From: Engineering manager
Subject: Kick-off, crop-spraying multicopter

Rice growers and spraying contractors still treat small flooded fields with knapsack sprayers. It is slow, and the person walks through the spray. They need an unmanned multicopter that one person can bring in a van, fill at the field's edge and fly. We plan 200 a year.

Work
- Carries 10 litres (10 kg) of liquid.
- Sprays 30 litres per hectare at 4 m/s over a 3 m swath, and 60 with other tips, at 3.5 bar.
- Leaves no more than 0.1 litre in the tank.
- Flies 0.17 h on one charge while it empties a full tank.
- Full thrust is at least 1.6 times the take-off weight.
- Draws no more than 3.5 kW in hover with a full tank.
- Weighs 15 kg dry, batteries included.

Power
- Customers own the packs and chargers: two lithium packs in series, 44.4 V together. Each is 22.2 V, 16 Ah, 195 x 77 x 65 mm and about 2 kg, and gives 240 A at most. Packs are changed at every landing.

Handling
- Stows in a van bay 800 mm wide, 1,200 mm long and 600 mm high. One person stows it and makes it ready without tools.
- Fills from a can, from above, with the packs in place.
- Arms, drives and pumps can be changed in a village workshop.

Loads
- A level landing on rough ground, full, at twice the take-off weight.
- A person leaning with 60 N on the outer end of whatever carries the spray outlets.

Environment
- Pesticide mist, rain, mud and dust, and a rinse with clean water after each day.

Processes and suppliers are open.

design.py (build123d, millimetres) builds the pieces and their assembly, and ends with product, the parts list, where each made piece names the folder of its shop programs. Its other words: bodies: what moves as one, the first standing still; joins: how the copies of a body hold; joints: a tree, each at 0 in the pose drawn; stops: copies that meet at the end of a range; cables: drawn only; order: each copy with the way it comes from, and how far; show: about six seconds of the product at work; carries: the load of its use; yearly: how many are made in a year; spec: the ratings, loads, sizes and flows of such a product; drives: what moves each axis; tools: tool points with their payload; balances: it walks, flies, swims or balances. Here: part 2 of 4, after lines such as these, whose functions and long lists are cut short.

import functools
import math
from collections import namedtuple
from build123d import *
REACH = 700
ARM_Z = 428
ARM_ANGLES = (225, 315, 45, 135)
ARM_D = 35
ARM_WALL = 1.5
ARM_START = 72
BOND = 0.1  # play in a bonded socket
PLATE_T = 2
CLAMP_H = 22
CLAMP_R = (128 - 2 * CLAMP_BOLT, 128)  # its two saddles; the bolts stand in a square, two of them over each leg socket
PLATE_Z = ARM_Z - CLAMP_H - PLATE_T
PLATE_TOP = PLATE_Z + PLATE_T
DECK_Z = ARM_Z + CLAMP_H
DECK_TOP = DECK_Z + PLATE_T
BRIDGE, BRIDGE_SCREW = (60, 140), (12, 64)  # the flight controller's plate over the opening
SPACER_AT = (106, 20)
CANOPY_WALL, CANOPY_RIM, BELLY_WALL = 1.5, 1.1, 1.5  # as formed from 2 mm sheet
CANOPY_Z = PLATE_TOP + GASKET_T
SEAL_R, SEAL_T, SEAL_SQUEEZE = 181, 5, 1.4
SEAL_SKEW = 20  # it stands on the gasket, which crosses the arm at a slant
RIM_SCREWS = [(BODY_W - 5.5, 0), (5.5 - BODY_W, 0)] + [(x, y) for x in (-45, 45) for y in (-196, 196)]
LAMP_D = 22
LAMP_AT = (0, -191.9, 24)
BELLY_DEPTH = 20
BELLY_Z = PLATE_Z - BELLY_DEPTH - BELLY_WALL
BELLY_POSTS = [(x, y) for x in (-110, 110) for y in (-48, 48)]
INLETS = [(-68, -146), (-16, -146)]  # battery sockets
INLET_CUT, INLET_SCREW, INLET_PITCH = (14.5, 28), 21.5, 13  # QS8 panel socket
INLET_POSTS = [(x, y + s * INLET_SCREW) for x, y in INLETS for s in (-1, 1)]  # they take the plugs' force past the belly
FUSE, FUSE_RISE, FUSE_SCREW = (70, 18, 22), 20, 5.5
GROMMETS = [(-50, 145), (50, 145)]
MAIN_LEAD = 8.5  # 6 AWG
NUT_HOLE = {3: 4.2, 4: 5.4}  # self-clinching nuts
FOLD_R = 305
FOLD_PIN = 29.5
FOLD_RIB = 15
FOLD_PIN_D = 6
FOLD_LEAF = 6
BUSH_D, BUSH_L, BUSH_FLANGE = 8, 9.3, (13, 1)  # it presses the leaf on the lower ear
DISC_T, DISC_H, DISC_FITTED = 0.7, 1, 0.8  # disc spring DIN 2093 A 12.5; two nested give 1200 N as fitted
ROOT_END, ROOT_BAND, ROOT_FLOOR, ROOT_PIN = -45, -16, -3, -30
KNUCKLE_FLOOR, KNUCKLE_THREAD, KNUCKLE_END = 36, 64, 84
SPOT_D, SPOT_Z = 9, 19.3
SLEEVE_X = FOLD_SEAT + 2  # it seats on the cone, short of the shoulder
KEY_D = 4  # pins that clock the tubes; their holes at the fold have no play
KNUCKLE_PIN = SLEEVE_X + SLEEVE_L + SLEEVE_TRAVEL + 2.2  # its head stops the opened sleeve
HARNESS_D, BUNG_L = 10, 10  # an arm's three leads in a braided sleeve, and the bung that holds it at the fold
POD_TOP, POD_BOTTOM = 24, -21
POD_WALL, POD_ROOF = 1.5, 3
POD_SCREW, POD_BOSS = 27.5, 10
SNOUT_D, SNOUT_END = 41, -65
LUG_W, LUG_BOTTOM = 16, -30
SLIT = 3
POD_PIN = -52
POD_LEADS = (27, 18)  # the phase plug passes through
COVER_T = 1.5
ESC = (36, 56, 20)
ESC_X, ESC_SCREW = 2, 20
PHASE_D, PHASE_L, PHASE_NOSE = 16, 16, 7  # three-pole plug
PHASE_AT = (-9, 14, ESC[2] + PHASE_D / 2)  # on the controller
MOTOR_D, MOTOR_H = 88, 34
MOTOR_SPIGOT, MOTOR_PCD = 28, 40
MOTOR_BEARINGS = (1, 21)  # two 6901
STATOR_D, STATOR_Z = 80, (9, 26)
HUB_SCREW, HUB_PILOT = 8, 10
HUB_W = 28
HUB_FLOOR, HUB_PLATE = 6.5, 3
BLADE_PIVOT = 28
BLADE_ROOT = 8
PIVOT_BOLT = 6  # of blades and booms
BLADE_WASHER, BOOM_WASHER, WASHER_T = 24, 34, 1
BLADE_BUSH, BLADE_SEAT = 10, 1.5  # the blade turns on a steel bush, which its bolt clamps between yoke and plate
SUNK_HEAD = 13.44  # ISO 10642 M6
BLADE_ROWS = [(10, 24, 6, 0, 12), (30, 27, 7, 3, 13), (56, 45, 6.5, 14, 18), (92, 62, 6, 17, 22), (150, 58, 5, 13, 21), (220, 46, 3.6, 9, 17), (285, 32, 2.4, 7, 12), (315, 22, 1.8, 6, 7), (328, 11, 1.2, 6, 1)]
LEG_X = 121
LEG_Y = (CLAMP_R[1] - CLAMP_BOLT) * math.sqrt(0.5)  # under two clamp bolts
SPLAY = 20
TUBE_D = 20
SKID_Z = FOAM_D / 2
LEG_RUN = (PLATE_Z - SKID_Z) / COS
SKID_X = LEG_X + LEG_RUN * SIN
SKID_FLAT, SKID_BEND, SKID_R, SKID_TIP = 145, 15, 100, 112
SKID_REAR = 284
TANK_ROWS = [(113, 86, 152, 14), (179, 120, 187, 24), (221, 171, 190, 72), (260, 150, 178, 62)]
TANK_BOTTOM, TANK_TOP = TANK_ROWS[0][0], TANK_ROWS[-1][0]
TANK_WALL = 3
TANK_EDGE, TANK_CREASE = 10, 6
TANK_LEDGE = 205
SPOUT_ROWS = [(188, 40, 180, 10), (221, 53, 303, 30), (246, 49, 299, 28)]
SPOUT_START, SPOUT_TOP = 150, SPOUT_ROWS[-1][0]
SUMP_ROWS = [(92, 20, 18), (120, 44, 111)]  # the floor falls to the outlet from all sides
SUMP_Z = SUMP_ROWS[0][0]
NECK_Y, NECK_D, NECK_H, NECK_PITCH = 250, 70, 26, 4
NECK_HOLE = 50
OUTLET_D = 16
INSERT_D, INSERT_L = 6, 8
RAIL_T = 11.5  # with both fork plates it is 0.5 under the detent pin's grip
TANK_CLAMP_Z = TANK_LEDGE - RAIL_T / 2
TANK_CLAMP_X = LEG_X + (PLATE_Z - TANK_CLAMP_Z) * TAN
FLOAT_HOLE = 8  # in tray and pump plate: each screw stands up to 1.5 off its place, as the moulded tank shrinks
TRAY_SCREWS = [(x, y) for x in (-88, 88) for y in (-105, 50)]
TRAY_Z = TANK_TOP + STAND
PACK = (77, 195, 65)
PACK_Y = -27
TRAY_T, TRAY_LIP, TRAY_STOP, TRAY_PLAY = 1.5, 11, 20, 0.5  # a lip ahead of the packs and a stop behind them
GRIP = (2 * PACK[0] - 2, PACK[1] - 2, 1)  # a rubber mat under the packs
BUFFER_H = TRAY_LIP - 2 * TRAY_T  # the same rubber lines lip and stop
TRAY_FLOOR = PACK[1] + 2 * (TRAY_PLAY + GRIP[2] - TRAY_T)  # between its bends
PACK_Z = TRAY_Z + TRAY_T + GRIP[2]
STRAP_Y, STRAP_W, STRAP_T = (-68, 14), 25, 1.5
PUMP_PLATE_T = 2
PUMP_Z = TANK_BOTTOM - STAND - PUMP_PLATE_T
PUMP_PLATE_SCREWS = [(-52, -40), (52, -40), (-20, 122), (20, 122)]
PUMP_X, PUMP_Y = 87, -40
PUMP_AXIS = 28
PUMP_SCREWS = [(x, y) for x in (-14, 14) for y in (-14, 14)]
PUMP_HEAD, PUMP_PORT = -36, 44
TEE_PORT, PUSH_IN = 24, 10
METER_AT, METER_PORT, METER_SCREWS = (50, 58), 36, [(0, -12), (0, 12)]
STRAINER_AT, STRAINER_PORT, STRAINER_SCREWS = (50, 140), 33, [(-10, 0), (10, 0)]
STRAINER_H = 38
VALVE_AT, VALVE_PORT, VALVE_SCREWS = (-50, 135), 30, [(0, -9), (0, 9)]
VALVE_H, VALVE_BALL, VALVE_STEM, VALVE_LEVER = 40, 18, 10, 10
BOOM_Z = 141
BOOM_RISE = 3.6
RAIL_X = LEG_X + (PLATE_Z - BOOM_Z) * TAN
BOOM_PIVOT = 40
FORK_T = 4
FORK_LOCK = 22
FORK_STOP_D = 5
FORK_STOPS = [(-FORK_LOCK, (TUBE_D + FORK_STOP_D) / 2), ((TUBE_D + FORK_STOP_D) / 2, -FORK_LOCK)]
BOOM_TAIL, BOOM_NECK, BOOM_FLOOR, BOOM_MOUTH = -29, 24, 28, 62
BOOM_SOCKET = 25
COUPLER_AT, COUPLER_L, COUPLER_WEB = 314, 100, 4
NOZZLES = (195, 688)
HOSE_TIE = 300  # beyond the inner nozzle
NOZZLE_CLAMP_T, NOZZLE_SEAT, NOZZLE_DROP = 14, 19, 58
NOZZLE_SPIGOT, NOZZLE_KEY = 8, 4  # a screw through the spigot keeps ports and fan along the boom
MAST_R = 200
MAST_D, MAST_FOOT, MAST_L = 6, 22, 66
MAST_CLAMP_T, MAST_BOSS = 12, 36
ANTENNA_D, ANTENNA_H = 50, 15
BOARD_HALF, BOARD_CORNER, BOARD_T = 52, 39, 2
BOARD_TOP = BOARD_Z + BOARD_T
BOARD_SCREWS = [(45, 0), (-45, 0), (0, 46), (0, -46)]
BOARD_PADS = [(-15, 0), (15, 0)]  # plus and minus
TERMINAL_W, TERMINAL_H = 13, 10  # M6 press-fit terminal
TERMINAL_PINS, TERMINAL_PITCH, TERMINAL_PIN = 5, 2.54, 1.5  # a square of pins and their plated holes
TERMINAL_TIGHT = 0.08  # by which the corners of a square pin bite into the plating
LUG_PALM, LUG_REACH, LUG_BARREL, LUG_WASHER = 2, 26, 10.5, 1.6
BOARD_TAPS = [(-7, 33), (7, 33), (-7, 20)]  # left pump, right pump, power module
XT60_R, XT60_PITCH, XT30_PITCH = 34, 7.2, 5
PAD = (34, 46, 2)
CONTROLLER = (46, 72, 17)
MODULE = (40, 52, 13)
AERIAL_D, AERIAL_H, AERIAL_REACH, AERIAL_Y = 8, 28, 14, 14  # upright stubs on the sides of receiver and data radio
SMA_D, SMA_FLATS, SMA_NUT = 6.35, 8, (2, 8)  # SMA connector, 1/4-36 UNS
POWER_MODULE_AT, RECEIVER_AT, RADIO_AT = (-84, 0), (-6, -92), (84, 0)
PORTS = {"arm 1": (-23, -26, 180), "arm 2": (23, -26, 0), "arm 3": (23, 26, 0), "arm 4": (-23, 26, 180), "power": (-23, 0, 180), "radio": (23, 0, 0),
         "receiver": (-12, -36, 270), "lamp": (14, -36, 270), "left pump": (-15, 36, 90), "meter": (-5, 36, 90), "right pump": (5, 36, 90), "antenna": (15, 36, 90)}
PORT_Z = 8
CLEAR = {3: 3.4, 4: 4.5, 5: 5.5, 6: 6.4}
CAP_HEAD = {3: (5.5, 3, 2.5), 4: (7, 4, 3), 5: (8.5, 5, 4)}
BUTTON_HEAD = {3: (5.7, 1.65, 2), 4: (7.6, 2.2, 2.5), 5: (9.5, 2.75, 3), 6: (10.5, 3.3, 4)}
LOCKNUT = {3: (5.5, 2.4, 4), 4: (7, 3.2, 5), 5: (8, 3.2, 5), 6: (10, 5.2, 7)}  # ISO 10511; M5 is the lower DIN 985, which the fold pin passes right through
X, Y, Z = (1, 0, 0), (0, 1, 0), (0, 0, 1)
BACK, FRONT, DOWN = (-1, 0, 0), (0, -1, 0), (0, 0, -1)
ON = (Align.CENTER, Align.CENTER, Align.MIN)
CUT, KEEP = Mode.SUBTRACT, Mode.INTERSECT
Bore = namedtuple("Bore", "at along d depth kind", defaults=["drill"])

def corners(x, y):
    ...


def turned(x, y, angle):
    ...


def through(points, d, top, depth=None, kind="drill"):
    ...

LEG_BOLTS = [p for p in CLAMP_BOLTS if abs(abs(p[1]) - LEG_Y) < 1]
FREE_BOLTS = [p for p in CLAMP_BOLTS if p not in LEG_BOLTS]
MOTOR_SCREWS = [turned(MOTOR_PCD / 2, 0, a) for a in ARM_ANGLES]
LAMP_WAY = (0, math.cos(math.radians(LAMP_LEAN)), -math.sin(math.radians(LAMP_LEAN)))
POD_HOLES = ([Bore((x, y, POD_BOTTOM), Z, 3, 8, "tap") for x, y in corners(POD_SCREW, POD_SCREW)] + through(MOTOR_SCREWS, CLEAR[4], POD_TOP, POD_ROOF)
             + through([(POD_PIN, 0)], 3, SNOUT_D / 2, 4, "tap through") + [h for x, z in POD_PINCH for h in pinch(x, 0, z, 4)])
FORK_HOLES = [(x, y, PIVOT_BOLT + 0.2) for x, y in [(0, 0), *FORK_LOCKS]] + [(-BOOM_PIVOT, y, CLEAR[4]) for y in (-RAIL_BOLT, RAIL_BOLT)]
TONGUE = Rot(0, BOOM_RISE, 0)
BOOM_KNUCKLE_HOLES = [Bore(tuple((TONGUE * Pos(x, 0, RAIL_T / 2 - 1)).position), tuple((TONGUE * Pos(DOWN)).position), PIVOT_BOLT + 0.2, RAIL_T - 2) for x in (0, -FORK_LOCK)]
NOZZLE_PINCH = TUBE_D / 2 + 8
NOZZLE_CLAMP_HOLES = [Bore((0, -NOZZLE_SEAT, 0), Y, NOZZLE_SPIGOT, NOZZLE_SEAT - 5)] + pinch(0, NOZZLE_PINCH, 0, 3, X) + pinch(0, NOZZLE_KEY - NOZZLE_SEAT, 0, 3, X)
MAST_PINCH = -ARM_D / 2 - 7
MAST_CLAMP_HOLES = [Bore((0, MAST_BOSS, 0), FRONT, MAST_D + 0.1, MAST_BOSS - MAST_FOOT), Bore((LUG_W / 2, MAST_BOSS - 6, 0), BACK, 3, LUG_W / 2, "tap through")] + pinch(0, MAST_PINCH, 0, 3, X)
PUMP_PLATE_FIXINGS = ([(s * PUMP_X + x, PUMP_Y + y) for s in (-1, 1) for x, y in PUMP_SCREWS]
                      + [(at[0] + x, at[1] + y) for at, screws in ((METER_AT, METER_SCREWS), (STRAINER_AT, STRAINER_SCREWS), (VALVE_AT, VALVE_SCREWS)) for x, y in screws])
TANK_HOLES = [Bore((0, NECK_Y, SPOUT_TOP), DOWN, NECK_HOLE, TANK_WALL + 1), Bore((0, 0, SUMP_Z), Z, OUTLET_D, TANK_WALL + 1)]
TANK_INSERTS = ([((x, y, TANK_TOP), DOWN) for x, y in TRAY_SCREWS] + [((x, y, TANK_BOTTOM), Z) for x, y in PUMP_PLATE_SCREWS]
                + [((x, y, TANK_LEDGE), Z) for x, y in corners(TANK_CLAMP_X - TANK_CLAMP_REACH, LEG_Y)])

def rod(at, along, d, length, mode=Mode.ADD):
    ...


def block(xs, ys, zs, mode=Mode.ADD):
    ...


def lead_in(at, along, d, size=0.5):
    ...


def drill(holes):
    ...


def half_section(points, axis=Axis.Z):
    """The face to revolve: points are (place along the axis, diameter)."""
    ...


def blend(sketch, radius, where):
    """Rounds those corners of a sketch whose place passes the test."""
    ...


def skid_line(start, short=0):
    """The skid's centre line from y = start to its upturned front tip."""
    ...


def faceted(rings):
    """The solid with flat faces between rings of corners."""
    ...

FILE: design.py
def oblong(x0, x1, y0, y1, z):
    return [(x0, y0, z), (x1, y0, z), (x1, y1, z), (x0, y1, z)]


def tank_bulges():
    """The spout and the sump, rounded where they stand out."""
    spout = faceted([[(x, y, z) for x, y in ((w, SPOUT_START), (w, l - c), (w - c, l), (c - w, l), (-w, l - c), (-w, SPOUT_START))] for z, w, l, c in SPOUT_ROWS])
    sump = faceted([oblong(-w, w, -l, l, z) for z, w, l in SUMP_ROWS])
    return [spout.fillet(TANK_EDGE, [e for e in spout.edges() if e.center().Y > SPOUT_ROWS[0][2] + 1]),
            sump.fillet(TANK_EDGE, [e for e in sump.edges() if e.center().Z < TANK_BOTTOM])]


def tank_recesses():
    groove = [oblong(-20, 20, -220, 55, TANK_TOP - 11), oblong(-42, 42, -220, 77, TANK_TOP + 11)]
    notch = [oblong(-36, 36, -230, -95, TANK_BOTTOM - 10), oblong(-20, 20, -230, -111, TANK_BOTTOM + 13)]
    panel = [oblong(-62, 62, -230, -152, TANK_BOTTOM + 26), oblong(-52, 52, -230, -172, TANK_BOTTOM + 60)]
    ledges = [[oblong(s * 116, s * 220, -104, 104, TANK_BOTTOM + 30), oblong(s * 122, s * 220, -98, 98, TANK_LEDGE)] for s in (-1, 1)]
    return [faceted(r) for r in (groove, notch, panel, *ledges)]


@functools.cache
def tank_form():
    """The outside of the tank as it leaves the mould."""
    rings = [[(x, y, z) for x, y in ((w, c - l), (w, l - c), (w - c, l), (c - w, l), (-w, l - c), (-w, c - l), (c - w, -l), (w - c, -l))] for z, w, l, c in TANK_ROWS]
    recesses = [r.fillet(TANK_CREASE, r.edges()) for r in tank_recesses()]
    shapes = [(bulge, Mode.ADD) for bulge in tank_bulges()] + [(recess, CUT) for recess in recesses]
    with BuildPart() as form:
        add(faceted(rings))
        fillet(form.edges(), TANK_EDGE)
        for shape, mode in shapes:
            add(shape, mode=mode)
            fillet(form.edges(Select.NEW), TANK_CREASE)
    return form.part


def tank_pockets():
    for at, way in TANK_INSERTS:
        rod(at, way, INSERT_D, INSERT_L + 2, CUT)


@functools.cache
def make_tank():
    outside = tank_form()
    inside = offset(outside.solid(), -TANK_WALL)
    boss_d, boss_l = INSERT_D + 2 * TANK_WALL, INSERT_L + 2 + TANK_WALL
    boss = Solid.make_cylinder(boss_d / 2, boss_l)
    boss = boss.fillet(TANK_WALL, [boss.edges().sort_by(Axis.Z)[-1]])
    with BuildPart() as tank:
        add(outside)
        add(inside, mode=CUT)
        with Locations(*(Plane(at, z_dir=way) for at, way in TANK_INSERTS)):
            add(boss)  # the wall closes over each insert's pocket
        tank_pockets()
        drill(TANK_HOLES)
    return tank.part


def tray_plan(front=0, rear=0):
    """The tray's flat floor, with so much more sheet at its ends."""
    with BuildSketch() as plan:
        with Locations((0, PACK_Y + (rear - front) / 2)):
            Rectangle(2 * PACK[0], TRAY_FLOOR + front + rear)
        for y in {y for _, y in TRAY_SCREWS}:
            with Locations((0, y)):
                Rectangle(2 * TRAY_SCREWS[-1][0] + 18, 20)
        blend(plan, 4, lambda x, y: abs(y - PACK_Y) < TRAY_FLOOR / 2 - 1)
        with Locations((0, PACK_Y)), GridLocations(PACK[0], 66, 2, 2):
            RectangleRounded(54, 54, 8, mode=CUT)
        with Locations(*TRAY_SCREWS):
            Circle(FLOAT_HOLE / 2, mode=CUT)
    return plan.sketch


def make_battery_tray():
    floor = tray_plan()
    with BuildPart() as tray:
        extrude(floor, TRAY_T, dir=Z)
        for way, high in ((-1, TRAY_LIP), (1, TRAY_STOP)):
            with BuildSketch(Plane((0, PACK_Y + way * TRAY_FLOOR / 2, 2 * TRAY_T), x_dir=(0, way, 0), z_dir=(way, 0, 0))):
                Circle(2 * TRAY_T)
                Circle(TRAY_T, mode=CUT)
                Rectangle(2 * TRAY_T, 2 * TRAY_T, align=(Align.MIN, Align.MAX), mode=KEEP)  # the bend
                with Locations((TRAY_T, 0)):
                    Rectangle(TRAY_T, high - 2 * TRAY_T, align=(Align.MIN, Align.MIN))
            extrude(amount=PACK[0], both=True)
    return tray.part


def make_pump_plate():
    with BuildPart() as plate:
        with BuildSketch() as plan:
            wing, side = PUMP_X + 23, STRAINER_AT[0] + 16
            half = [(48, -90), (side, PUMP_Y - 23), (wing, PUMP_Y - 23), (wing, PUMP_Y + 23), (side, 5), (side, STRAINER_AT[1] + 12)]
            Polygon(*half, *((-x, y) for x, y in half[::-1]), align=None)
            fillet(plan.vertices(), 6)
            with Locations((0, 18)):
                RectangleRounded(74, 186, 8, mode=CUT)  # round the sump
        extrude(amount=PUMP_PLATE_T)
        drill(through(PUMP_PLATE_SCREWS, FLOAT_HOLE, PUMP_PLATE_T) + through(PUMP_PLATE_FIXINGS, CLEAR[4], PUMP_PLATE_T))
    return plate.part


# Boom

def make_fork_plate():
    """The origin is the boom's pivot; the boom folds from +x to +y."""
    with BuildPart() as plate:
        with BuildSketch() as plan:
            Polygon((-BOOM_PIVOT - 7, -18), (-7, -FORK_LOCK - 7), (19, -FORK_LOCK - 7), (19, 19), (-BOOM_PIVOT - 7, 19), align=None)
            blend(plan, 18.5, lambda x, y: x > 0 and y > 0)
            blend(plan, 5, lambda x, y: x < -20 or y < -20)
            for x, y, d in FORK_HOLES:
                with Locations((x, y)):
                    Circle(d / 2, mode=CUT)
            with Locations(*FORK_STOPS):
                Circle(FORK_STOP_D / 2, mode=CUT)
        extrude(amount=FORK_T / 2, both=True)
    return plate.part


BOOM_BORE = TUBE_D + BOND
BOOM_KNUCKLE_TAIL = [(BOOM_TAIL, TUBE_D - 2), (BOOM_TAIL + 1, TUBE_D), (BOOM_NECK, TUBE_D), (BOOM_NECK, BOOM_SOCKET - 1), (BOOM_NECK + 0.5, BOOM_SOCKET)]
BOOM_KNUCKLE_SOCKET = [(BOOM_MOUTH, BOOM_SOCKET - 2), (BOOM_MOUTH - 4, BOOM_SOCKET)]
BOOM_KNUCKLE_BORE = [(BOOM_MOUTH, BOOM_BORE + 1), (BOOM_MOUTH - 0.5, BOOM_BORE), (BOOM_FLOOR, BOOM_BORE)]


def make_boom_knuckle():
    """The boom runs along x; the tongue's flats lie level, so that the boom rises."""
    with BuildPart() as knuckle:
        revolve(half_section([(BOOM_TAIL, 0), *BOOM_KNUCKLE_TAIL, *BOOM_KNUCKLE_SOCKET[::-1], *BOOM_KNUCKLE_BORE, (BOOM_FLOOR, 0)], Axis.X), Axis.X)
        with BuildSketch(Plane(TONGUE * Plane.XZ.location)):
            with Locations(*((BOOM_NECK - 1 - 30, way * (RAIL_T / 2 - 1 + 10)) for way in (1, -1))):
                RectangleRounded(60, 20, 4.2)
        extrude(amount=BOOM_SOCKET, both=True, mode=CUT)
        drill(BOOM_KNUCKLE_HOLES)
    return knuckle.part


COUPLER_END = [(COUPLER_L / 2, BOOM_SOCKET - 2), (COUPLER_L / 2 - 6, BOOM_SOCKET)]
COUPLER_BORE = [(COUPLER_L / 2, BOOM_BORE + 1), (COUPLER_L / 2 - 0.5, BOOM_BORE), (COUPLER_WEB / 2, BOOM_BORE), (COUPLER_WEB / 2, TUBE_D - 3)]


def make_boom_coupler():
    half = COUPLER_END[::-1] + COUPLER_BORE
    with BuildPart() as coupler:
        revolve(half_section(half + [(-z, d) for z, d in half[::-1]]), Axis.Z)
    return coupler.part


def ring_clamp(d, thick, boss, lug):
    """A slit ring round a tube along z, with a boss and a pinch lug that reach to those two y."""
    with BuildPart() as clamp:
        with BuildSketch() as plan:
            Circle(d / 2 + 3)
            with Locations((0, (boss + lug) / 2)):
                Rectangle(LUG_W, abs(boss - lug))
            blend(plan, 3.2, lambda x, y: abs(abs(x) - LUG_W / 2) < 0.01 and abs(y) < d / 2 + 3)
            Circle(d / 2, mode=CUT)
            with Locations((0, lug)):
                Rectangle(SLIT, 2 * abs(lug), mode=CUT)
        extrude(amount=thick / 2, both=True)
        for way in (1, -1):
            lead_in((0, 0, way * thick / 2), (0, 0, -way), d)
    return clamp.part


def make_nozzle_clamp():
    ring = ring_clamp(TUBE_D, NOZZLE_CLAMP_T, -NOZZLE_SEAT, NOZZLE_PINCH + 4)
    with BuildPart() as clamp:
        add(ring)
        drill(NOZZLE_CLAMP_HOLES)
    return clamp.part


def make_mast_clamp():
    ring = ring_clamp(ARM_D, MAST_CLAMP_T, MAST_BOSS, MAST_PINCH - 4)
    with BuildPart() as clamp:
        add(ring)
        drill(MAST_CLAMP_HOLES)
    return clamp.part


def make_mast():
    with BuildPart() as mast:
        rod((0, 0, 0), Z, MAST_D, MAST_L)
    return mast.part


def make_foam_pad():
    with BuildPart() as pad:  # adhesive on both faces
        with BuildSketch():
            RectangleRounded(PAD[0], PAD[1], 3)
        extrude(amount=PAD[2])
    return pad.part


def make_distribution_board():
    with BuildPart() as board:
        with BuildSketch() as outline:
            Rectangle(2 * BOARD_HALF, 2 * BOARD_HALF)
            chamfer(outline.vertices(), BOARD_CORNER)
        extrude(amount=BOARD_T)
        drill(through(BOARD_SCREWS, 3.2, BOARD_T))
        with Locations(*BOARD_PADS), GridLocations(TERMINAL_PITCH, TERMINAL_PITCH, TERMINAL_PINS, TERMINAL_PINS):
            Cylinder(TERMINAL_PIN / 2, BOARD_T, align=ON, mode=CUT)
        drill(through([turned(XT60_R, s * XT60_PITCH / 2, a) for a in ARM_ANGLES for s in (-1, 1)], 2.7, BOARD_T))
        drill(through([(x + s * XT30_PITCH / 2, y) for x, y in BOARD_TAPS for s in (-1, 1)], 1.8, BOARD_T))
    return board.part


# Standard parts

def make_screw(d, length, button=False):
    """ISO 4762, or ISO 7380 with a button head."""
    across, high, key = (BUTTON_HEAD if button else CAP_HEAD)[d]
    head = [(0.15 * high, across), (0.6 * high, 0.8 * across), (high, 1.25 * key)] if button else [(0.9 * high, across), (high, 0.9 * across)]
    with BuildPart() as screw:
        revolve(half_section([(-length, 0), (-length, 0.77 * d), (0.12 * d - length, d), (0, d), (0, across), *head, (high, 0)]), Axis.Z)
        with BuildSketch(Plane.XY.offset(high)):
            RegularPolygon(key / 2, 6, major_radius=False)
        extrude(amount=-0.55 * high, mode=CUT)
    return screw.part


def make_blade_bolt(length=30):
    """ISO 10642."""
    with BuildPart() as screw:
        revolve(half_section([(-length, 0), (-length, 4.8), (0.6 - length, PIVOT_BOLT), ((PIVOT_BOLT - SUNK_HEAD) / 2, PIVOT_BOLT), (0, SUNK_HEAD), (0, 0)]), Axis.Z)
        with BuildSketch():
            RegularPolygon(2, 6, major_radius=False)
        extrude(amount=-2.5, mode=CUT)
    return screw.part


def make_tapping_screw(d=4.2, length=16):
    with BuildPart() as screw:
        revolve(half_section([(-length, 0), (-length, 0.2 * d), (0.8 * d - length, d), (0, d), (0, 8), (2, 8), (3.5, 5.2), (3.5, 0)]), Axis.Z)
        with Locations((0, 0, 3.5)), PolarLocations(0, 2, angular_range=180):
            Box(4, 0.9, 3.6, mode=CUT)  # cross recess
    return screw.part


def make_locknut(d):
    flats, body, high = LOCKNUT[d]
    with BuildPart() as nut:
        with BuildSketch():
            RegularPolygon(flats / 2, 6, major_radius=False)
        extrude(amount=body)
        rod((0, 0, 0), Z, 0.93 * flats, high)
        rod((0, 0, 0), Z, d, high, CUT)
    return nut.part


def make_ring(d, bore, high, start=0):
    with BuildPart() as ring:
        rod((0, 0, start), Z, d, high)
        rod((0, 0, start), Z, bore, high, CUT)
    return ring.part


def make_round(points, axis=Axis.Z):
    with BuildPart() as part:
        revolve(half_section(points, axis), axis)
    return part.part


def make_spring_pin(d, length):
    """ISO 8752, as it sits in its drilled hole; free, it is a tenth larger."""
    with BuildPart() as pin:
        revolve(half_section([(0, 0.6 * d), (0, 0.9 * d), (0.15 * d, d), (length - 0.15 * d, d), (length, 0.9 * d), (length, 0.6 * d)]), Axis.Z)
        with Locations(Rot(0, 0, 45)):
            Box(d, 0.1 * d, length, align=(Align.MIN, Align.CENTER, Align.MIN), mode=CUT)
    return pin.part


def make_tube_pin(length=6):
    """ISO 8746, as it sits in its drilled hole; free, its ridges stand 0.25 over."""
    with BuildPart() as pin:
        with BuildSketch(Plane.XZ):
            with BuildLine():
                TangentArc((0, 2.4), (3.5, 0), tangent=(1, 0))
                Polyline((3.5, 0), (KEY_D / 2, 0), (KEY_D / 2, 1.2 - length), (0.38 * KEY_D, -length), (0, -length), (0, 2.4))
            make_face()
        revolve(axis=Axis.Z)
    return pin.part


def make_clinch_nut(d, across, high):
    return make_round([(-0.9, d), (-0.9, NUT_HOLE[d]), (0, NUT_HOLE[d]), (0, across), (high, across), (high, d)])


def make_disc_spring(d, bore, thick, high):
    """DIN 2093, drawn unloaded."""
    return make_round([(0, d), (thick, d), (high, bore), (high - thick, bore)])


def make_spring_washer():
    """DIN 127 B for M6, pressed flat."""
    whole = make_ring(11.8, 6.1, LUG_WASHER)
    with BuildPart() as washer:
        add(whole)
        block((0, 6), (-0.3, 0.3), (0, LUG_WASHER), CUT)
    return washer.part


def make_set_screw():
    with BuildPart() as screw:
        revolve(half_section([(0, 0), (0, 3), (-4.6, 3), (-5, 2.3), (-5, 0)]), Axis.Z)
        with BuildSketch():
            RegularPolygon(0.75, 6, major_radius=False)
        extrude(amount=-1.5, mode=CUT)
    return screw.part


def make_fold_pin():
    """ISO 7379 shoulder screw."""
    grip = 2 * FOLD_RIB
    with BuildPart() as pin:
        revolve(half_section([(4.5, 0), (4.5, 9), (4, 10), (0, 10), (0, FOLD_PIN_D - 0.03), (-grip, FOLD_PIN_D - 0.03), (-grip, 5), (-grip - 9, 5), (-grip - 9.5, 4), (-grip - 9.5, 0)]), Axis.Z)
        with BuildSketch(Plane.XY.offset(4.5)):
            RegularPolygon(1.5, 6, major_radius=False)
        extrude(amount=-2.5, mode=CUT)
    return pin.part


HEXAGON_STANDOFF_M = 3  # thread, major diameter
HEXAGON_STANDOFF_L = 20  # length
HEXAGON_STANDOFF_AF = 5.5  # width across flats
HEXAGON_STANDOFF_DEPTH = 10.0  # thread depth from each end; half of L where it runs right through


def make_hexagon_standoff_standoff():
    up = (Align.CENTER, Align.CENTER, Align.MIN)
    with BuildPart() as standoff:
        Cylinder(0.59 * HEXAGON_STANDOFF_AF, HEXAGON_STANDOFF_L, align=up)
        chamfer(standoff.edges().filter_by(GeomType.CIRCLE), 0.08 * HEXAGON_STANDOFF_AF)  # turned ends, which cut the hexagon's corners
        with BuildSketch():
            RegularPolygon(HEXAGON_STANDOFF_AF / 2, 6, major_radius=False, rotation=30)
        extrude(amount=HEXAGON_STANDOFF_L, mode=Mode.INTERSECT)
        with Locations((0, 0, 0), (0, 0, HEXAGON_STANDOFF_L - HEXAGON_STANDOFF_DEPTH)):
            Cylinder(HEXAGON_STANDOFF_M / 2, HEXAGON_STANDOFF_DEPTH, align=up, mode=Mode.SUBTRACT)  # threads, at their major diameter
    return standoff.part


def make_grommet(d, panel, ways):
    lip = 2
    with BuildPart() as grommet:
        with Locations((0, 0, lip / 2), (0, 0, -panel - lip / 2)):
            Cylinder(d / 2 + 2.5, lip)
        fillet(grommet.edges(), 0.4 * lip)
        rod((0, 0, 0), DOWN, d, panel)
        for x, y, bore in ways:
            rod((x, y, lip), DOWN, bore, panel + 2 * lip, CUT)
    return grommet.part


def make_arm_bung():
    bore = ARM_D - 2 * ARM_WALL
    with BuildPart() as bung:
        rod((0, 0, 0), BACK, bore - 3, BUNG_L)
        for x in (0, 2 - BUNG_L):
            rod((x, 0, 0), BACK, bore + 0.6, 2)  # lips that bend over in the tube
        rod((0, 0, 0), BACK, HARNESS_D, BUNG_L, CUT)
    return bung.part


def make_tube_plug(wall):
    bore = TUBE_D - 2 * wall
    with BuildPart() as plug:
        rod((0, 0, 0), Z, TUBE_D, 3)
        fillet(plug.edges().sort_by(Axis.Z)[-1], 1.2)
        rod((0, 0, 0), DOWN, bore - 2.4, 11)
        for k in range(4):
            rod((0, 0, -2.4 * (k + 1)), Z, bore + 0.4, 0.9)  # ribs that bend over in the tube
        rod((0, 0, 0), DOWN, bore - 4.8, 11, CUT)
    return plug.part


def make_detent_pin():
    with BuildPart() as pin:
        revolve(half_section([(-27, 0), (-27, 4.2), (-26, 6), (0, 6), (0, 10), (2, 10), (2, 0)]), Axis.Z)  # its sprung ball lies 20 under the shoulder
        block((-3, 3), (-1.75, 1.75), (2, 10))
        with Locations((-11.75, 0, 7.25)):
            Torus(11.75, 0.75)  # pull ring, laid down
    return pin.part


def make_cable_tie():
    with BuildPart() as tie:
        for grow, mode in ((1.2, Mode.ADD), (0, CUT)):
            with BuildSketch():
                with BuildLine():
                    r, small = TUBE_D / 2 + grow, 7 + grow
                    ThreePointArc((r, 0), (0, -r), (-r, 0))
                    Polyline((-r, 0), (-r, 4), (-small, 17))
                    ThreePointArc((-small, 17), (0, 17 + small), (small, 17))
                    Polyline((small, 17), (r, 4), (r, 0))
                make_face()
            extrude(amount=1.8, both=True, mode=mode)
    return tie.part


# Motor and propeller

def make_motor_base():
    with BuildPart() as base:
        rod((0, 0, 0), Z, MOTOR_D - 4, 6)
        rod((0, 0, -1.5), Z, MOTOR_SPIGOT - 0.05, 1.5)
        rod((0, 0, 0), Z, 30, 27)  # bearing tube
        rod((0, 0, -1.5), Z, 21.5, 30, CUT)
        rod((0, 0, -1.5), Z, 24, MOTOR_BEARINGS[0] + 7.5, CUT)
        rod((0, 0, MOTOR_BEARINGS[1]), Z, 24, 6, CUT)
        with PolarLocations(POD_LEADS[0], 4):
            Cylinder(7, 6, align=ON, mode=CUT)
        drill(through(MOTOR_SCREWS, 4, 6))
    return base.part


def make_motor_stator():
    with BuildPart() as stator:
        rod((0, 0, STATOR_Z[0]), Z, STATOR_D, STATOR_Z[1] - STATOR_Z[0])
        rod((0, 0, STATOR_Z[0] - 1.5), Z, STATOR_D - 4, STATOR_Z[1] - STATOR_Z[0] + 3)  # the coils' ends
        rod((0, 0, 0), Z, 30, MOTOR_H, CUT)
        with PolarLocations(STATOR_D / 2 - 5, 36):
            Box(12, 1.4, 2 * MOTOR_H, mode=CUT)
    return stator.part


def make_motor_magnets():
    with BuildPart() as magnets:
        rod((0, 0, STATOR_Z[0]), Z, MOTOR_D - 3, STATOR_Z[1] - STATOR_Z[0])
        rod((0, 0, 0), Z, STATOR_D + 0.8, MOTOR_H, CUT)
        with PolarLocations(STATOR_D / 2 + 1, 40):
            Box(1.8, 1.2, 2 * MOTOR_H, mode=CUT)
    return magnets.part


def make_motor_bell():
    top, shaft = MOTOR_H - 1, 11.99
    with BuildPart() as bell:
        revolve(half_section([(-1.5, 0), (-1.5, 15.5), (1, 15.5), (1, shaft), (27, shaft), (27, 15.5), (29, 15.5), (29, MOTOR_D - 3), (7, MOTOR_D - 3), (7, MOTOR_D), (top - 2, MOTOR_D), (top, MOTOR_D - 5),
                              (top, 32), (MOTOR_H, 30), (MOTOR_H, HUB_PILOT - 0.03), (MOTOR_H + 4.5, HUB_PILOT - 0.03), (MOTOR_H + 5, HUB_PILOT - 1), (MOTOR_H + 5, 0)]), Axis.Z)
        with Locations((0, 0, 28)), PolarLocations(MOTOR_D / 2, 10):
            Box(5, 16, 1.6, mode=CUT)  # vents
        drill(through(corners(HUB_SCREW, HUB_SCREW), 3, MOTOR_H, 5))
    return bell.part


def aerofoil(x, chord, thick, pitch, lead):
    camber = min(x / 92, 1) * 0.035 * chord
    shape = [(0, 0), (0.06, 0.32), (0.3, 0.5), (0.65, 0.34), (1, 0.06)]
    at = lambda s, h: Vector(x, lead - s * chord, h * thick + camber * 4 * s * (1 - s)).rotate(Axis.X, pitch)
    points = [at(s, h) for s, h in shape[::-1]] + [at(s, -h) for s, h in shape[1:]]
    return Wire([Edge.make_spline(points), Edge.make_line(points[-1], points[0])])


@functools.cache
def make_blade():
    """For a rotor that turns anticlockwise, seen from above."""
    wing = Solid.make_loft([aerofoil(*row) for row in BLADE_ROWS])
    with BuildPart() as blade:
        with BuildSketch():
            Circle(HUB_W / 2 - 0.4)
            Rectangle(24, HUB_W - 0.8, align=(Align.MIN, Align.CENTER))
        extrude(amount=BLADE_ROOT / 2, both=True)
        add(wing)
        rod((0, 0, -5), Z, BLADE_BUSH + 0.1, 10, CUT)
    return blade.part


def make_clockwise_blade():
    blade = make_blade()
    with BuildPart() as mirrored:
        add(mirror(blade, Plane.XZ, mode=Mode.PRIVATE))
    return mirrored.part


# Electrics

def case(size, radius=3):
    with BuildPart() as box:
        with BuildSketch():
            RectangleRounded(size[0], size[1], radius)
        extrude(amount=size[2])
        chamfer(box.edges().group_by(Axis.Z)[-1], 1)
    return box.part


PHASE_SOCKET = Plane(PHASE_AT, x_dir=X, z_dir=FRONT).location


def phase_key():
    """The nose of the phase socket: round with a flat, so that the plug goes on one way only."""
    with BuildSketch() as key:
        Circle(PHASE_D / 2 - 1)
        with Locations((0, PHASE_D / 2 - 3)):
            Rectangle(PHASE_D, PHASE_D, align=(Align.CENTER, Align.MIN), mode=CUT)
    return key.sketch


def make_motor_controller():
    box, key = case(ESC), phase_key()
    with BuildPart() as controller:
        add(box)
        with Locations(PHASE_SOCKET):
            Box(PHASE_D, PHASE_D + 1, 10, align=(Align.CENTER, Align.CENTER, Align.MAX))
        extrude(PHASE_SOCKET * key, PHASE_NOSE, dir=FRONT)
        drill([Bore((0, y, 0), Z, 3, 6) for y in (-ESC_SCREW, ESC_SCREW)])
    return controller.part


def make_phase_plug():
    key = phase_key()
    with BuildPart() as plug:
        rod((0, 0, 0), Z, PHASE_D - 0.4, PHASE_L)
        extrude(key, PHASE_NOSE, dir=Z, mode=CUT)
    return plug.part


def port(name):
    x, y, angle = PORTS[name]
    return Pos(x, y, PORT_Z) * Rot(0, 0, angle)


def make_flight_controller():
    box = case(CONTROLLER)
    with BuildPart() as controller:
        add(box)
        with Locations(*map(port, PORTS)):
            Box(8, 7, 4, mode=CUT)
    return controller.part


def make_radio():
    box = case(MODULE)
    with BuildPart() as radio:
        add(box)
        with Locations((0, 0, MODULE[2])), GridLocations(0, 6, 1, 7):
            Box(MODULE[0] - 10, 3, 4, mode=CUT)  # cooling ribs
    return radio.part


def make_aerial():
    """A right-angle stub on its connector, which leaves the case along -x."""
    with BuildPart() as aerial:
        rod((-AERIAL_REACH, 0, -AERIAL_D / 2), Z, AERIAL_D, AERIAL_H)
        fillet(aerial.edges().sort_by(Axis.Z)[-1], 2)
        rod((0, 0, 0), BACK, SMA_D, AERIAL_REACH)
        with BuildSketch(Plane.YZ.offset(-SMA_NUT[1])):
            RegularPolygon(SMA_FLATS / 2, 6, major_radius=False)
        extrude(amount=SMA_NUT[1] - SMA_NUT[0])
    return aerial.part


def make_signal_plug():
    with BuildPart() as plug:
        block((-4, 5), (-3.52, 3.52), (-2.02, 2.02))
        block((1, 4), (-2, 2), (2, 3))  # latch
    return plug.part


def keyed(w, h):
    """The section of an XT plug: two corners cut at the minus pole, toward -x, so that it goes in one way only."""
    c = 0.3 * h
    return Face(Wire.make_polygon([(w / 2, h / 2), (c - w / 2, h / 2), (-w / 2, h / 2 - c), (-w / 2, c - h / 2), (c - w / 2, -h / 2), (w / 2, -h / 2)]))


def make_xt_socket(w, h, length, nose):
    with BuildPart() as socket:
        extrude(keyed(w, h), length, dir=Z)
        extrude(keyed(w - 1.76, h - 1.76), length + nose, dir=Z)
    return socket.part


def make_xt_plug(w, h, length, nose):
    with BuildPart() as plug:
        extrude(keyed(w, h), length, dir=Z)
        extrude(keyed(w - 1.8, h - 1.8), nose, dir=Z, mode=CUT)
    return plug.part


XT30, XT60, QS8 = (10.2, 5.2), (15.5, 8.2), (27, 13.5)
QS8_NOSE, QS8_PLUG = 11, 28


def make_battery_socket():
    """Its flange lies under the belly's floor, and the plug comes from +z."""
    with BuildPart() as socket:
        with BuildSketch():
            SlotOverall(2 * INLET_SCREW + 9, QS8[1] + 4)
        extrude(amount=3)
        extrude(Pos(0, 0, 3) * keyed(*QS8), 5, dir=Z)
        extrude(Pos(0, 0, 8) * keyed(QS8[0] - 1.76, QS8[1] - 1.76), QS8_NOSE, dir=Z)
        with BuildSketch():
            RectangleRounded(INLET_CUT[1] - 1, INLET_CUT[0] - 1, 2.5)
        extrude(amount=-7)
        drill(through([(-INLET_SCREW, 0), (INLET_SCREW, 0)], CLEAR[3], 3))
    return socket.part


def make_link_fuse():
    """It stands on a foot between the sockets' grommets, and the link's two leads come up into it."""
    box, half = case(FUSE), FUSE[1] / 2
    with BuildPart() as fuse:
        add(Pos(0, 0, FUSE_RISE) * box)
        block((-half, half), (-half, half), (0, FUSE_RISE))
        drill([Bore((0, y, 0), Z, 3, 8) for y in (-FUSE_SCREW, FUSE_SCREW)])
    return fuse.part


def make_main_terminal():
    with BuildPart() as terminal:
        Box(TERMINAL_W, TERMINAL_W, TERMINAL_H, align=ON)
        with BuildSketch(), GridLocations(TERMINAL_PITCH, TERMINAL_PITCH, TERMINAL_PINS, TERMINAL_PINS):
            RegularPolygon((TERMINAL_PIN + TERMINAL_TIGHT) / 2, 4, rotation=45)
        extrude(amount=-BOARD_T - 1)
        rod((0, 0, TERMINAL_H), DOWN, 6, TERMINAL_H - 0.5, CUT)
    return terminal.part


LUG_MOUTH = (0, -LUG_REACH, LUG_BARREL / 2)


def make_cable_lug():
    palm = TERMINAL_W - 1
    with BuildPart() as lug:
        rod((0, 0, 0), Z, palm, LUG_PALM)
        block((-palm / 2, palm / 2), (-12, 0), (0, LUG_PALM))
        rod(LUG_MOUTH, Y, LUG_BARREL, LUG_REACH - 9)
        rod(LUG_MOUTH, Y, MAIN_LEAD, 3, CUT)
        rod((0, 0, 0), Z, CLEAR[6], LUG_PALM, CUT)
    return lug.part


def make_terminal_cover():
    """It grips the terminal, shuts in screw and lug, and keeps the lug from turning."""
    half, wall, high = TERMINAL_W / 2 - 0.1, 1.5, TERMINAL_H + LUG_BARREL + 0.5
    with BuildPart() as cover:
        block((-half - wall, half + wall), (-LUG_REACH, half + wall), (0, high + wall))
        fillet(cover.edges().filter_by(Axis.Y).group_by(Axis.Z)[-1], 2)
        block((-half, half), (-LUG_REACH, half), (0, high), CUT)
        block((-TERMINAL_W, TERMINAL_W), (-LUG_REACH, -half - wall), (0, TERMINAL_H - 1), CUT)
    return cover.part


def make_battery():
    with BuildPart() as pack:
        Box(*PACK, align=ON)
        fillet(pack.edges(), 4)
    return pack.part


def make_battery_grip():
    with BuildPart() as grip:
        Box(*GRIP, align=ON)
    return grip.part


def make_battery_buffer():
    with BuildPart() as buffer:
        Box(GRIP[0], GRIP[2], BUFFER_H, align=ON)
    return buffer.part


def make_strap():
    high = PACK_Z + PACK[2] - TRAY_Z
    with BuildPart() as strap:
        with BuildSketch(Plane.XZ):
            with Locations((0, high / 2)):
                RectangleRounded(2 * PACK[0] + 2 * STRAP_T, high + 2 * STRAP_T, STRAP_T + 0.1)
                Rectangle(2 * PACK[0], high, mode=CUT)
        extrude(amount=STRAP_W / 2, both=True)
    return strap.part


def make_antenna():
    r = ANTENNA_D / 2
    with BuildPart() as antenna:
        with BuildSketch(Plane.XZ):
            with BuildLine():
                Polyline((0, ANTENNA_H), (0, 0), (MAST_D / 2 + 0.05, 0), (MAST_D / 2 + 0.05, -8), (5, -8), (7, 0), (r - 4, 0), (r, 4), (r, 7))
                Spline((r, 7), (r - 9, ANTENNA_H - 2), (0, ANTENNA_H), tangents=((-0.3, 1), (-1, 0)))
            make_face()
        revolve(axis=Axis.Z)
    return antenna.part


def make_lamp():
    return make_round([(-20, 0), (-20, LAMP_D - 0.1), (0, LAMP_D - 0.1), (0, LAMP_D + 4), (2, LAMP_D + 4), (2, LAMP_D - 5), (4, LAMP_D - 5), (4, 0)])  # its lens is a push button


# Liquid

def push_in(at, along, hose, length):
    """A push-in port with the seat for its hose, but not yet its passage."""
    end = Vector(at) + Vector(along) * length
    rod(at, along, hose + 6, length)
    rod(end, -Vector(along), hose + 8, 2.5)
    rod(end, -Vector(along), hose, PUSH_IN, CUT)


def make_pump_housing():
    z = -PUMP_AXIS
    with BuildPart() as housing:
        block((-25, 25), (-22, 22), (z - 25, 0))
        fillet(housing.edges().filter_by(Axis.Y).group_by(Axis.Z)[0], 14)
        rod((0, 22, z), Y, 46, 50)
        rod((0, -22, z), Y, 38, 38, CUT)  # crank room
        rod((0, 24, z), Y, 42, 38, CUT)  # motor room
        rod((0, 0, z), Y, 8.05, 69, CUT)
        drill(through(PUMP_SCREWS, 4, 0, 8))
    return housing.part


def make_pump_rotor():
    with BuildPart() as rotor:
        rod((0, -12, 0), Y, 8, 80)
        rod((0, 25, 0), Y, 24, 36)
        rod((1.5, -14, 0), Y, 22, 10)  # eccentric in its ball bearing
        rod((0, 12, 0), Y, 14, 3.9)
    return rotor.part


def make_pump_head():
    with BuildPart() as head:
        rod((0, -14, 0), Y, 54, 28)
        chamfer(head.edges().group_by(Axis.Y)[0], 3)
        push_in((0, 0, 0), X, 8, PUMP_PORT)
        push_in((0, 0, 0), BACK, 12, PUMP_PORT)
        rod((-PUMP_PORT, 0, 0), X, 6, 2 * PUMP_PORT, CUT)
        rod((0, 14, 0), FRONT, 34, 12, CUT)  # valve room
        for x, z in corners(14, 14):
            rod((x, -14, z), FRONT, 6, 2)  # screw heads
        rod((0, -14, 0), FRONT, 16, 8)  # relief valve, which spills from outlet to inlet
    return head.part


def make_flow_meter():
    z = -PUMP_AXIS
    with BuildPart() as meter:
        block((-14, 14), (-20, 20), (z - 14, 0))
        fillet(meter.edges().filter_by(Axis.Y).group_by(Axis.Z)[0], 8)
        for way in (Y, FRONT):
            push_in((0, 0, z), way, 12, METER_PORT)
        rod((0, -METER_PORT, z), Y, 9, 2 * METER_PORT, CUT)
        drill(through(METER_SCREWS, 4, 0, 8))
    return meter.part


def make_hose_tee():
    with BuildPart() as tee:
        for way in (X, BACK, Y):
            push_in((0, 0, 0), way, 12, TEE_PORT)
        rod((-TEE_PORT, 0, 0), X, 9, 2 * TEE_PORT, CUT)
        rod((0, 0, 0), Y, 9, TEE_PORT, CUT)
    return tee.part

def make_valve_body():
    z, peg = -PUMP_AXIS, VALVE_LEVER / 2 + 1.5
    with BuildPart() as body:
        with BuildSketch():
            RectangleRounded(28, 30, 4)
        extrude(amount=-VALVE_H)
        for way in (Y, FRONT):
            push_in((0, 0, z), way, 12, VALVE_PORT)
        rod((0, -VALVE_PORT, z), Y, 9, 2 * VALVE_PORT, CUT)
        rod((0, 0, -VALVE_H), Z, VALVE_STEM + 0.06, VALVE_H + z, CUT)
        with Locations((0, 0, z)):
            Sphere(VALVE_BALL / 2 + 0.03, rotation=(0, 0, 45), mode=CUT)
        for x, y in ((peg, 11), (-11, -peg)):
            rod((x, y, -VALVE_H), DOWN, 3, 4)  # the lever's stops
        drill(through(VALVE_SCREWS, 4, 0, 8))
    return body.part


def make_valve_lever():
    """Drawn open."""
    with BuildPart() as lever:
        with BuildSketch(Plane.XY.offset(-VALVE_H)):
            Circle(VALVE_BALL / 2 + 1.5)
            with Locations((0, 19)):
                SlotCenterToCenter(38, VALVE_LEVER, rotation=90)
        extrude(amount=-6)
        rod((0, 0, -VALVE_H), Z, VALVE_STEM, VALVE_H - PUMP_AXIS)
        with Locations((0, 0, -PUMP_AXIS)):
            Sphere(VALVE_BALL / 2, rotation=(0, 0, 45))
        rod((0, -VALVE_BALL, -PUMP_AXIS), Y, 9, 2 * VALVE_BALL, CUT)
    return lever.part


def make_strainer_head():
    with BuildPart() as head:
        rod((0, 0, 0), DOWN, 38, STRAINER_H)
        for way in (Y, FRONT):
            push_in((0, 0, -PUMP_AXIS), way, 12, STRAINER_PORT)
        rod((0, -STRAINER_PORT, -PUMP_AXIS), Y, 9, 2 * STRAINER_PORT, CUT)
        rod((0, 0, -STRAINER_H), Z, 30, 22, CUT)
        drill(through(STRAINER_SCREWS, 4, 0, 8))
    return head.part


def make_strainer_bowl():
    return make_round([(5, 26), (5, 30), (0, 30), (0, 38), (-8, 38), (-10, 35), (-30, 33), (-36, 24), (-36, 0), (-33, 0), (-33, 22), (-28, 26)])


def make_tank_outlet():
    drop = SUMP_Z - PUMP_Z + PUMP_AXIS
    with BuildPart() as outlet:
        rod((0, 0, 0), DOWN, 30, 3)
        rod((0, 0, TANK_WALL), DOWN, OUTLET_D, drop + TANK_WALL + 10)
        push_in((0, 0, -drop), X, 12, 26)
        rod((0, 0, TANK_WALL), DOWN, 10, drop + TANK_WALL + 4, CUT)
        rod((0, 0, -drop), X, 9, 26, CUT)
    return outlet.part


def make_filler_neck():
    foot, bore = -NECK_H, NECK_HOLE - 5
    return make_round([(0, NECK_D - 8), (0, NECK_D), (foot + 3, NECK_D), (foot + 3, NECK_D + 10), (foot, NECK_D + 10), (foot, NECK_HOLE), (foot - TANK_WALL, NECK_HOLE), (foot - TANK_WALL, bore), (foot + 3, bore), (foot + 8, NECK_D - 8)])


def make_filler_basket():
    with BuildPart() as basket:
        revolve(half_section([(-0.3, 57.3), (-0.3, 60.3), (-18.5, 60.3), (-23, 45), (-24, 43), (-50, 40), (-50, 0), (-48.5, 0), (-48.5, 37), (-22.5, 40), (-17.3, 57.3)]), Axis.Z)  # it sits inside the neck, under the cap's seal
        with Locations((0, 0, -38.5)), PolarLocations(20, 24):
            Box(12, 1.5, 18, mode=CUT)  # sieve slits
    return basket.part


def make_tank_cap():
    with BuildPart() as cap:
        revolve(half_section([(-15, NECK_D), (2, NECK_D), (2, 2), (10, 2), (10, 12), (5, 14), (5, NECK_D + 4), (3, NECK_D + 7), (-15, NECK_D + 7)]), Axis.Z)  # with a vent in its middle
        with Locations((0, 0, -6)), PolarLocations(NECK_D / 2 + 4, 12):
            Box(3, 4, 18)
    return cap.part


def make_nozzle_body(both=True):
    valve = 18 - NOZZLE_DROP
    with BuildPart() as body:
        rod((0, 0, 0), Z, NOZZLE_SPIGOT - 0.05, 2 * NOZZLE_KEY)
        rod((0, -NOZZLE_SPIGOT, NOZZLE_KEY), Y, 3.1, 2 * NOZZLE_SPIGOT, CUT)
        with BuildSketch():
            RegularPolygon(7, 6, major_radius=False)
        extrude(amount=-5)
        rod((0, 0, -5), DOWN, 16, NOZZLE_DROP - 5)
        rod((0, 0, -NOZZLE_DROP), DOWN, 14, 8)
        rod((0, -9, -NOZZLE_DROP - 5), Y, 3, 18)  # lugs, on which the cap locks in a quarter turn
        for way in (BACK, X) if both else (BACK,):
            push_in((0, 0, -13), way, 8, 24)
            rod((0, 0, -13), way, 5, 24, CUT)
        rod((0, 0, valve), BACK, 13, 20)
        rod((-16, 0, valve), BACK, 21, 18)  # anti-drip valve
        rod((0, 0, -10), DOWN, 5, NOZZLE_DROP, CUT)
    return body.part


def make_nozzle_cap():
    with BuildPart() as cap:
        revolve(half_section([(0, 14), (0, 21), (-11, 21), (-13, 13), (-18, 9), (-18, 1.2), (-10, 4), (-9, 14)]), Axis.Z)
        for way in (1, -1):
            block((way * 10, way * 14), (-1.5, 1.5), (-11, 0))  # wings
        rod((0, -9, -5), Y, 3, 18, CUT)
        block((-6, 6), (-0.5, 0.5), (-18, -16.5), CUT)  # the fan's slit
    return cap.part


# Places

FLIP = Rot(180, 0, 0)
ALONG_X = Rot(0, 90, 0)
ARMS = [Pos(0, 0, ARM_Z) * Rot(0, 0, a) for a in ARM_ANGLES]
FOLDS = [arm * Pos(FOLD_R, 0, 0) for arm in ARMS]
PODS = [arm * Pos(REACH, 0, 0) for arm in ARMS]
MOTORS = [pod * Pos(0, 0, POD_TOP) for pod in PODS]
BELLS = [Pos(motor.position) for motor in MOTORS]
HUBS = [bell * Pos(0, 0, MOTOR_H) for bell in BELLS]
BLADE_Z = HUB_FLOOR + WASHER_T + BLADE_ROOT / 2
BLADES = [hub * Rot(0, 0, a) * Pos(BLADE_PIVOT, 0, BLADE_Z) for hub in HUBS for a in (0, 180)]
SIDES = [Rot(0, 0, 180), Rot(0, 0, 0)]  # left, right: x points outward
HIPS = [Pos(x, y, PLATE_Z) * SIDES[x > 0] for x, y in corners(LEG_X, LEG_Y)]
LEGS = [hip * Rot(0, -SPLAY, 0) for hip in HIPS]
TEES = [leg * Pos(0, 0, -LEG_RUN) * Plane.YZ.location * Rot(0, a, 0) for leg in LEGS for a in (0, 180)]
TANK_CLAMPS = [Pos(x, y, TANK_CLAMP_Z) * SIDES[x > 0] for x, y in corners(TANK_CLAMP_X, LEG_Y)]
SKIDS = [Pos(x, 0, SKID_Z) for x in (-SKID_X, SKID_X)]
SKID_ENDS = [Pos(skid_line(0)[-1] @ 1) * Rot(90 - SKID_BEND, 0, 0), Pos(0, SKID_REAR, 0) * Rot(-90, 0, 0)]
RAILS = [side * Pos(RAIL_X, 0, BOOM_Z) for side in SIDES]
PIVOTS = [rail * Pos(BOOM_PIVOT, 0, 0) for rail in RAILS]
FORKS = [PIVOTS[0] * FLIP, PIVOTS[1]]
FORK_HALF = RAIL_T / 2 + FORK_T
BOOMS = [pivot * Rot(0, -BOOM_RISE, 0) for pivot in PIVOTS]
NOZZLE_CLAMPS = [boom * Pos(s, 0, 0) * Plane.YZ.location for boom in BOOMS for s in NOZZLES]
NOZZLE_SEATS = [boom * Pos(s, 0, -NOZZLE_SEAT) for boom in BOOMS for s in NOZZLES]
MAST = ARMS[2] * Pos(MAST_R, 0, 0)
MAST_CLAMP = MAST * Plane.YZ.location
PUMPS = [Pos(s * PUMP_X, PUMP_Y, PUMP_Z) for s in (-1, 1)]
SHAFTS = [pump * Pos(0, 0, -PUMP_AXIS) for pump in PUMPS]
HOSE_Z = PUMP_Z - PUMP_AXIS
OUTLET = Pos(0, 0, SUMP_Z) * Rot(0, 0, 120)
HOSE_TEE = Pos(0, PUMP_Y + PUMP_HEAD, HOSE_Z)
METER, STRAINER_SEAT, VALVE_SEAT = (Pos(*at, PUMP_Z) for at in (METER_AT, STRAINER_AT, VALVE_AT))
SOCKETS = [Pos(x, y, BELLY_Z) * Rot(0, 0, a) * FLIP for (x, y), a in zip(INLETS, (90, 270))]  # the poles of the series link both lie ahead
BOARD_SOCKETS = [Rot(0, 0, a) * Pos(XT60_R - 1.9, 0, BOARD_TOP + XT60[1] / 2) * Plane.YZ.location for a in ARM_ANGLES]
AVIONICS_Z = DECK_TOP + PAD[2]
AVIONICS = [Pos(0, 0, AVIONICS_Z + PLATE_T), Pos(*POWER_MODULE_AT, AVIONICS_Z), Pos(*RECEIVER_AT, AVIONICS_Z) * Rot(0, 0, 90), Pos(*RADIO_AT, AVIONICS_Z)]
AERIAL = Pos(-MODULE[0] / 2, AERIAL_Y, PORT_Z)
LAMP = Pos(0, 0, CANOPY_Z) * Plane(LAMP_AT, x_dir=X, z_dir=-Vector(LAMP_WAY)).location
NECK = Pos(0, NECK_Y, SPOUT_TOP + NECK_H)
TIES = [leg * Pos(0, 0, -s) * Rot(0, 0, a) for leg, a in ((LEGS[3], 180), (LEGS[2], 0)) for s in (110, 185)]
BOOM_TIES = [boom * Pos(NOZZLES[0] + HOSE_TIE, 0, 0) * Plane.YZ.location * Rot(0, 0, 180) for boom in BOOMS]
BUSH_TOP = FOLD_LEAF + BUSH_L + BUSH_FLANGE[1]
LUG_Z = BOARD_TOP + TERMINAL_H


def spread(frames, points, z=0, turn=Location()):
    return [frame * Pos(x, y, z) * turn for frame in frames for x, y in points]


def level(points, z, turn=Location()):
    return spread([Location()], points, z, turn)


def heads(frames, holes):
    """Where the heads of screws sit that enter these holes."""
    return [frame * Plane(h.at, z_dir=-Vector(h.along)).location for frame in frames for h in holes]


MIDDLE = [(0, 0)]
AT = {
    "Base plate": [Pos(0, 0, PLATE_Z)],
    "Deck": [Pos(0, 0, DECK_Z)],
    "Bridge": [Pos(0, 0, DECK_TOP)],
    "Bridge screw": level(corners(*BRIDGE_SCREW), DECK_TOP + PLATE_T),
    "Root clamp": [arm * Pos(sum(CLAMP_R) / 2, 0, 0) * Plane.YZ.location * Rot(0, 0, a) for arm in ARMS for a in (180, 0)],
    "Arm dowel": spread(ARMS, [(CLAMP_R[1], 0)], -CLAMP_H),
    "Clamp bolt": level(FREE_BOLTS + LEG_BOLTS, DECK_TOP),
    "Clamp nut": level(FREE_BOLTS, PLATE_Z, FLIP),
    "Plate spacer": level(corners(*SPACER_AT), PLATE_TOP),
    "Spacer screw": level(corners(*SPACER_AT), PLATE_Z, FLIP) + level(corners(*SPACER_AT), DECK_TOP),
    "Canopy": [Pos(0, 0, CANOPY_Z)],
    "Gasket": [Pos(0, 0, PLATE_TOP)],
    "Gasket stop": level(RIM_SCREWS, PLATE_TOP),
    "Arm seal": [arm * Pos(SEAL_R, 0, CANOPY_Z - ARM_Z) * Rot(0, 0, s * SEAL_SKEW) * Plane.YZ.offset(-SEAL_T / 2).location for arm, s in zip(ARMS, (-1, 1, -1, 1))],
    "Canopy screw": level(RIM_SCREWS, CANOPY_Z + CANOPY_RIM),
    "Press nut": level(RIM_SCREWS + BOARD_SCREWS, PLATE_Z, FLIP) + level(corners(*BRIDGE_SCREW), DECK_Z, FLIP),
    "Lamp": [LAMP],
    "Belly": [Pos(0, 0, PLATE_Z) * Rot(0, 180, 0)],
    "Belly post": level(BELLY_POSTS + INLET_POSTS, PLATE_Z - BELLY_DEPTH),
    "Post screw": level(BELLY_POSTS + INLET_POSTS, PLATE_TOP) + level(BELLY_POSTS, BELLY_Z, FLIP),
    "Grommet": level(GROMMETS, BELLY_Z + BELLY_WALL),
    "Lead grommet": level(GROMMETS, PLATE_TOP),
    "Inlet grommet": level(INLETS, PLATE_TOP),
    "Inner arm": spread(ARMS, [(ARM_START, 0)]),
    "Arm bung": spread(FOLDS, [(ROOT_FLOOR, 0)]),
    "Fold root": FOLDS,
    "Fold knuckle": FOLDS,
    "Fold bush": spread(FOLDS, [(0, FOLD_PIN)], FOLD_LEAF),
    "Fold spring": [fold * Pos(0, FOLD_PIN, BUSH_TOP + z) for fold in FOLDS for z in (0, DISC_T)],
    "Fold pin": spread(FOLDS, [(0, FOLD_PIN)], BUSH_TOP + DISC_T + DISC_FITTED),
    "Fold nut": spread(FOLDS, [(0, FOLD_PIN)], -FOLD_RIB, FLIP),
    "Lock sleeve": spread(FOLDS, [(SLEEVE_X, 0)], 0, ALONG_X),
    "Tube pin": [fold * turn * Pos(x, 0, SPOT_Z) for fold in FOLDS for x in (ROOT_PIN, KNUCKLE_PIN) for turn in (Location(), FLIP)],
    "Outer arm": spread(FOLDS, [(KNUCKLE_FLOOR, 0)]),
    "Motor pod": PODS,
    "Pod clamp screw": heads(PODS, POD_HOLES[-4::2]),
    "Pod key screw": spread(PODS, [(POD_PIN, 0)], SNOUT_D / 2),
    "Pod cover": spread(PODS, MIDDLE, POD_BOTTOM - COVER_T),
    "Cover screw": spread(PODS, corners(POD_SCREW, POD_SCREW), POD_BOTTOM - COVER_T, FLIP),
    "Motor controller": spread(PODS, [(ESC_X, 0)], POD_BOTTOM),
    "Phase plug": spread(PODS, [(ESC_X, 0)], POD_BOTTOM, PHASE_SOCKET),
    "Controller screw": spread(PODS, [(ESC_X, -ESC_SCREW), (ESC_X, ESC_SCREW)], POD_BOTTOM - COVER_T, FLIP),
    "Motor screw": spread(PODS, MOTOR_SCREWS, POD_TOP - POD_ROOF, FLIP),
    "Motor base": MOTORS,
    "Motor stator": MOTORS,
    "Motor bearing outer ring": [motor * Pos(0, 0, z) for motor in MOTORS for z in MOTOR_BEARINGS],
    "Motor bearing inner ring": [bell * Pos(0, 0, z) for bell in BELLS for z in MOTOR_BEARINGS],
    "Motor magnets": BELLS,
    "Motor bell": BELLS,
    "Hub yoke": HUBS,
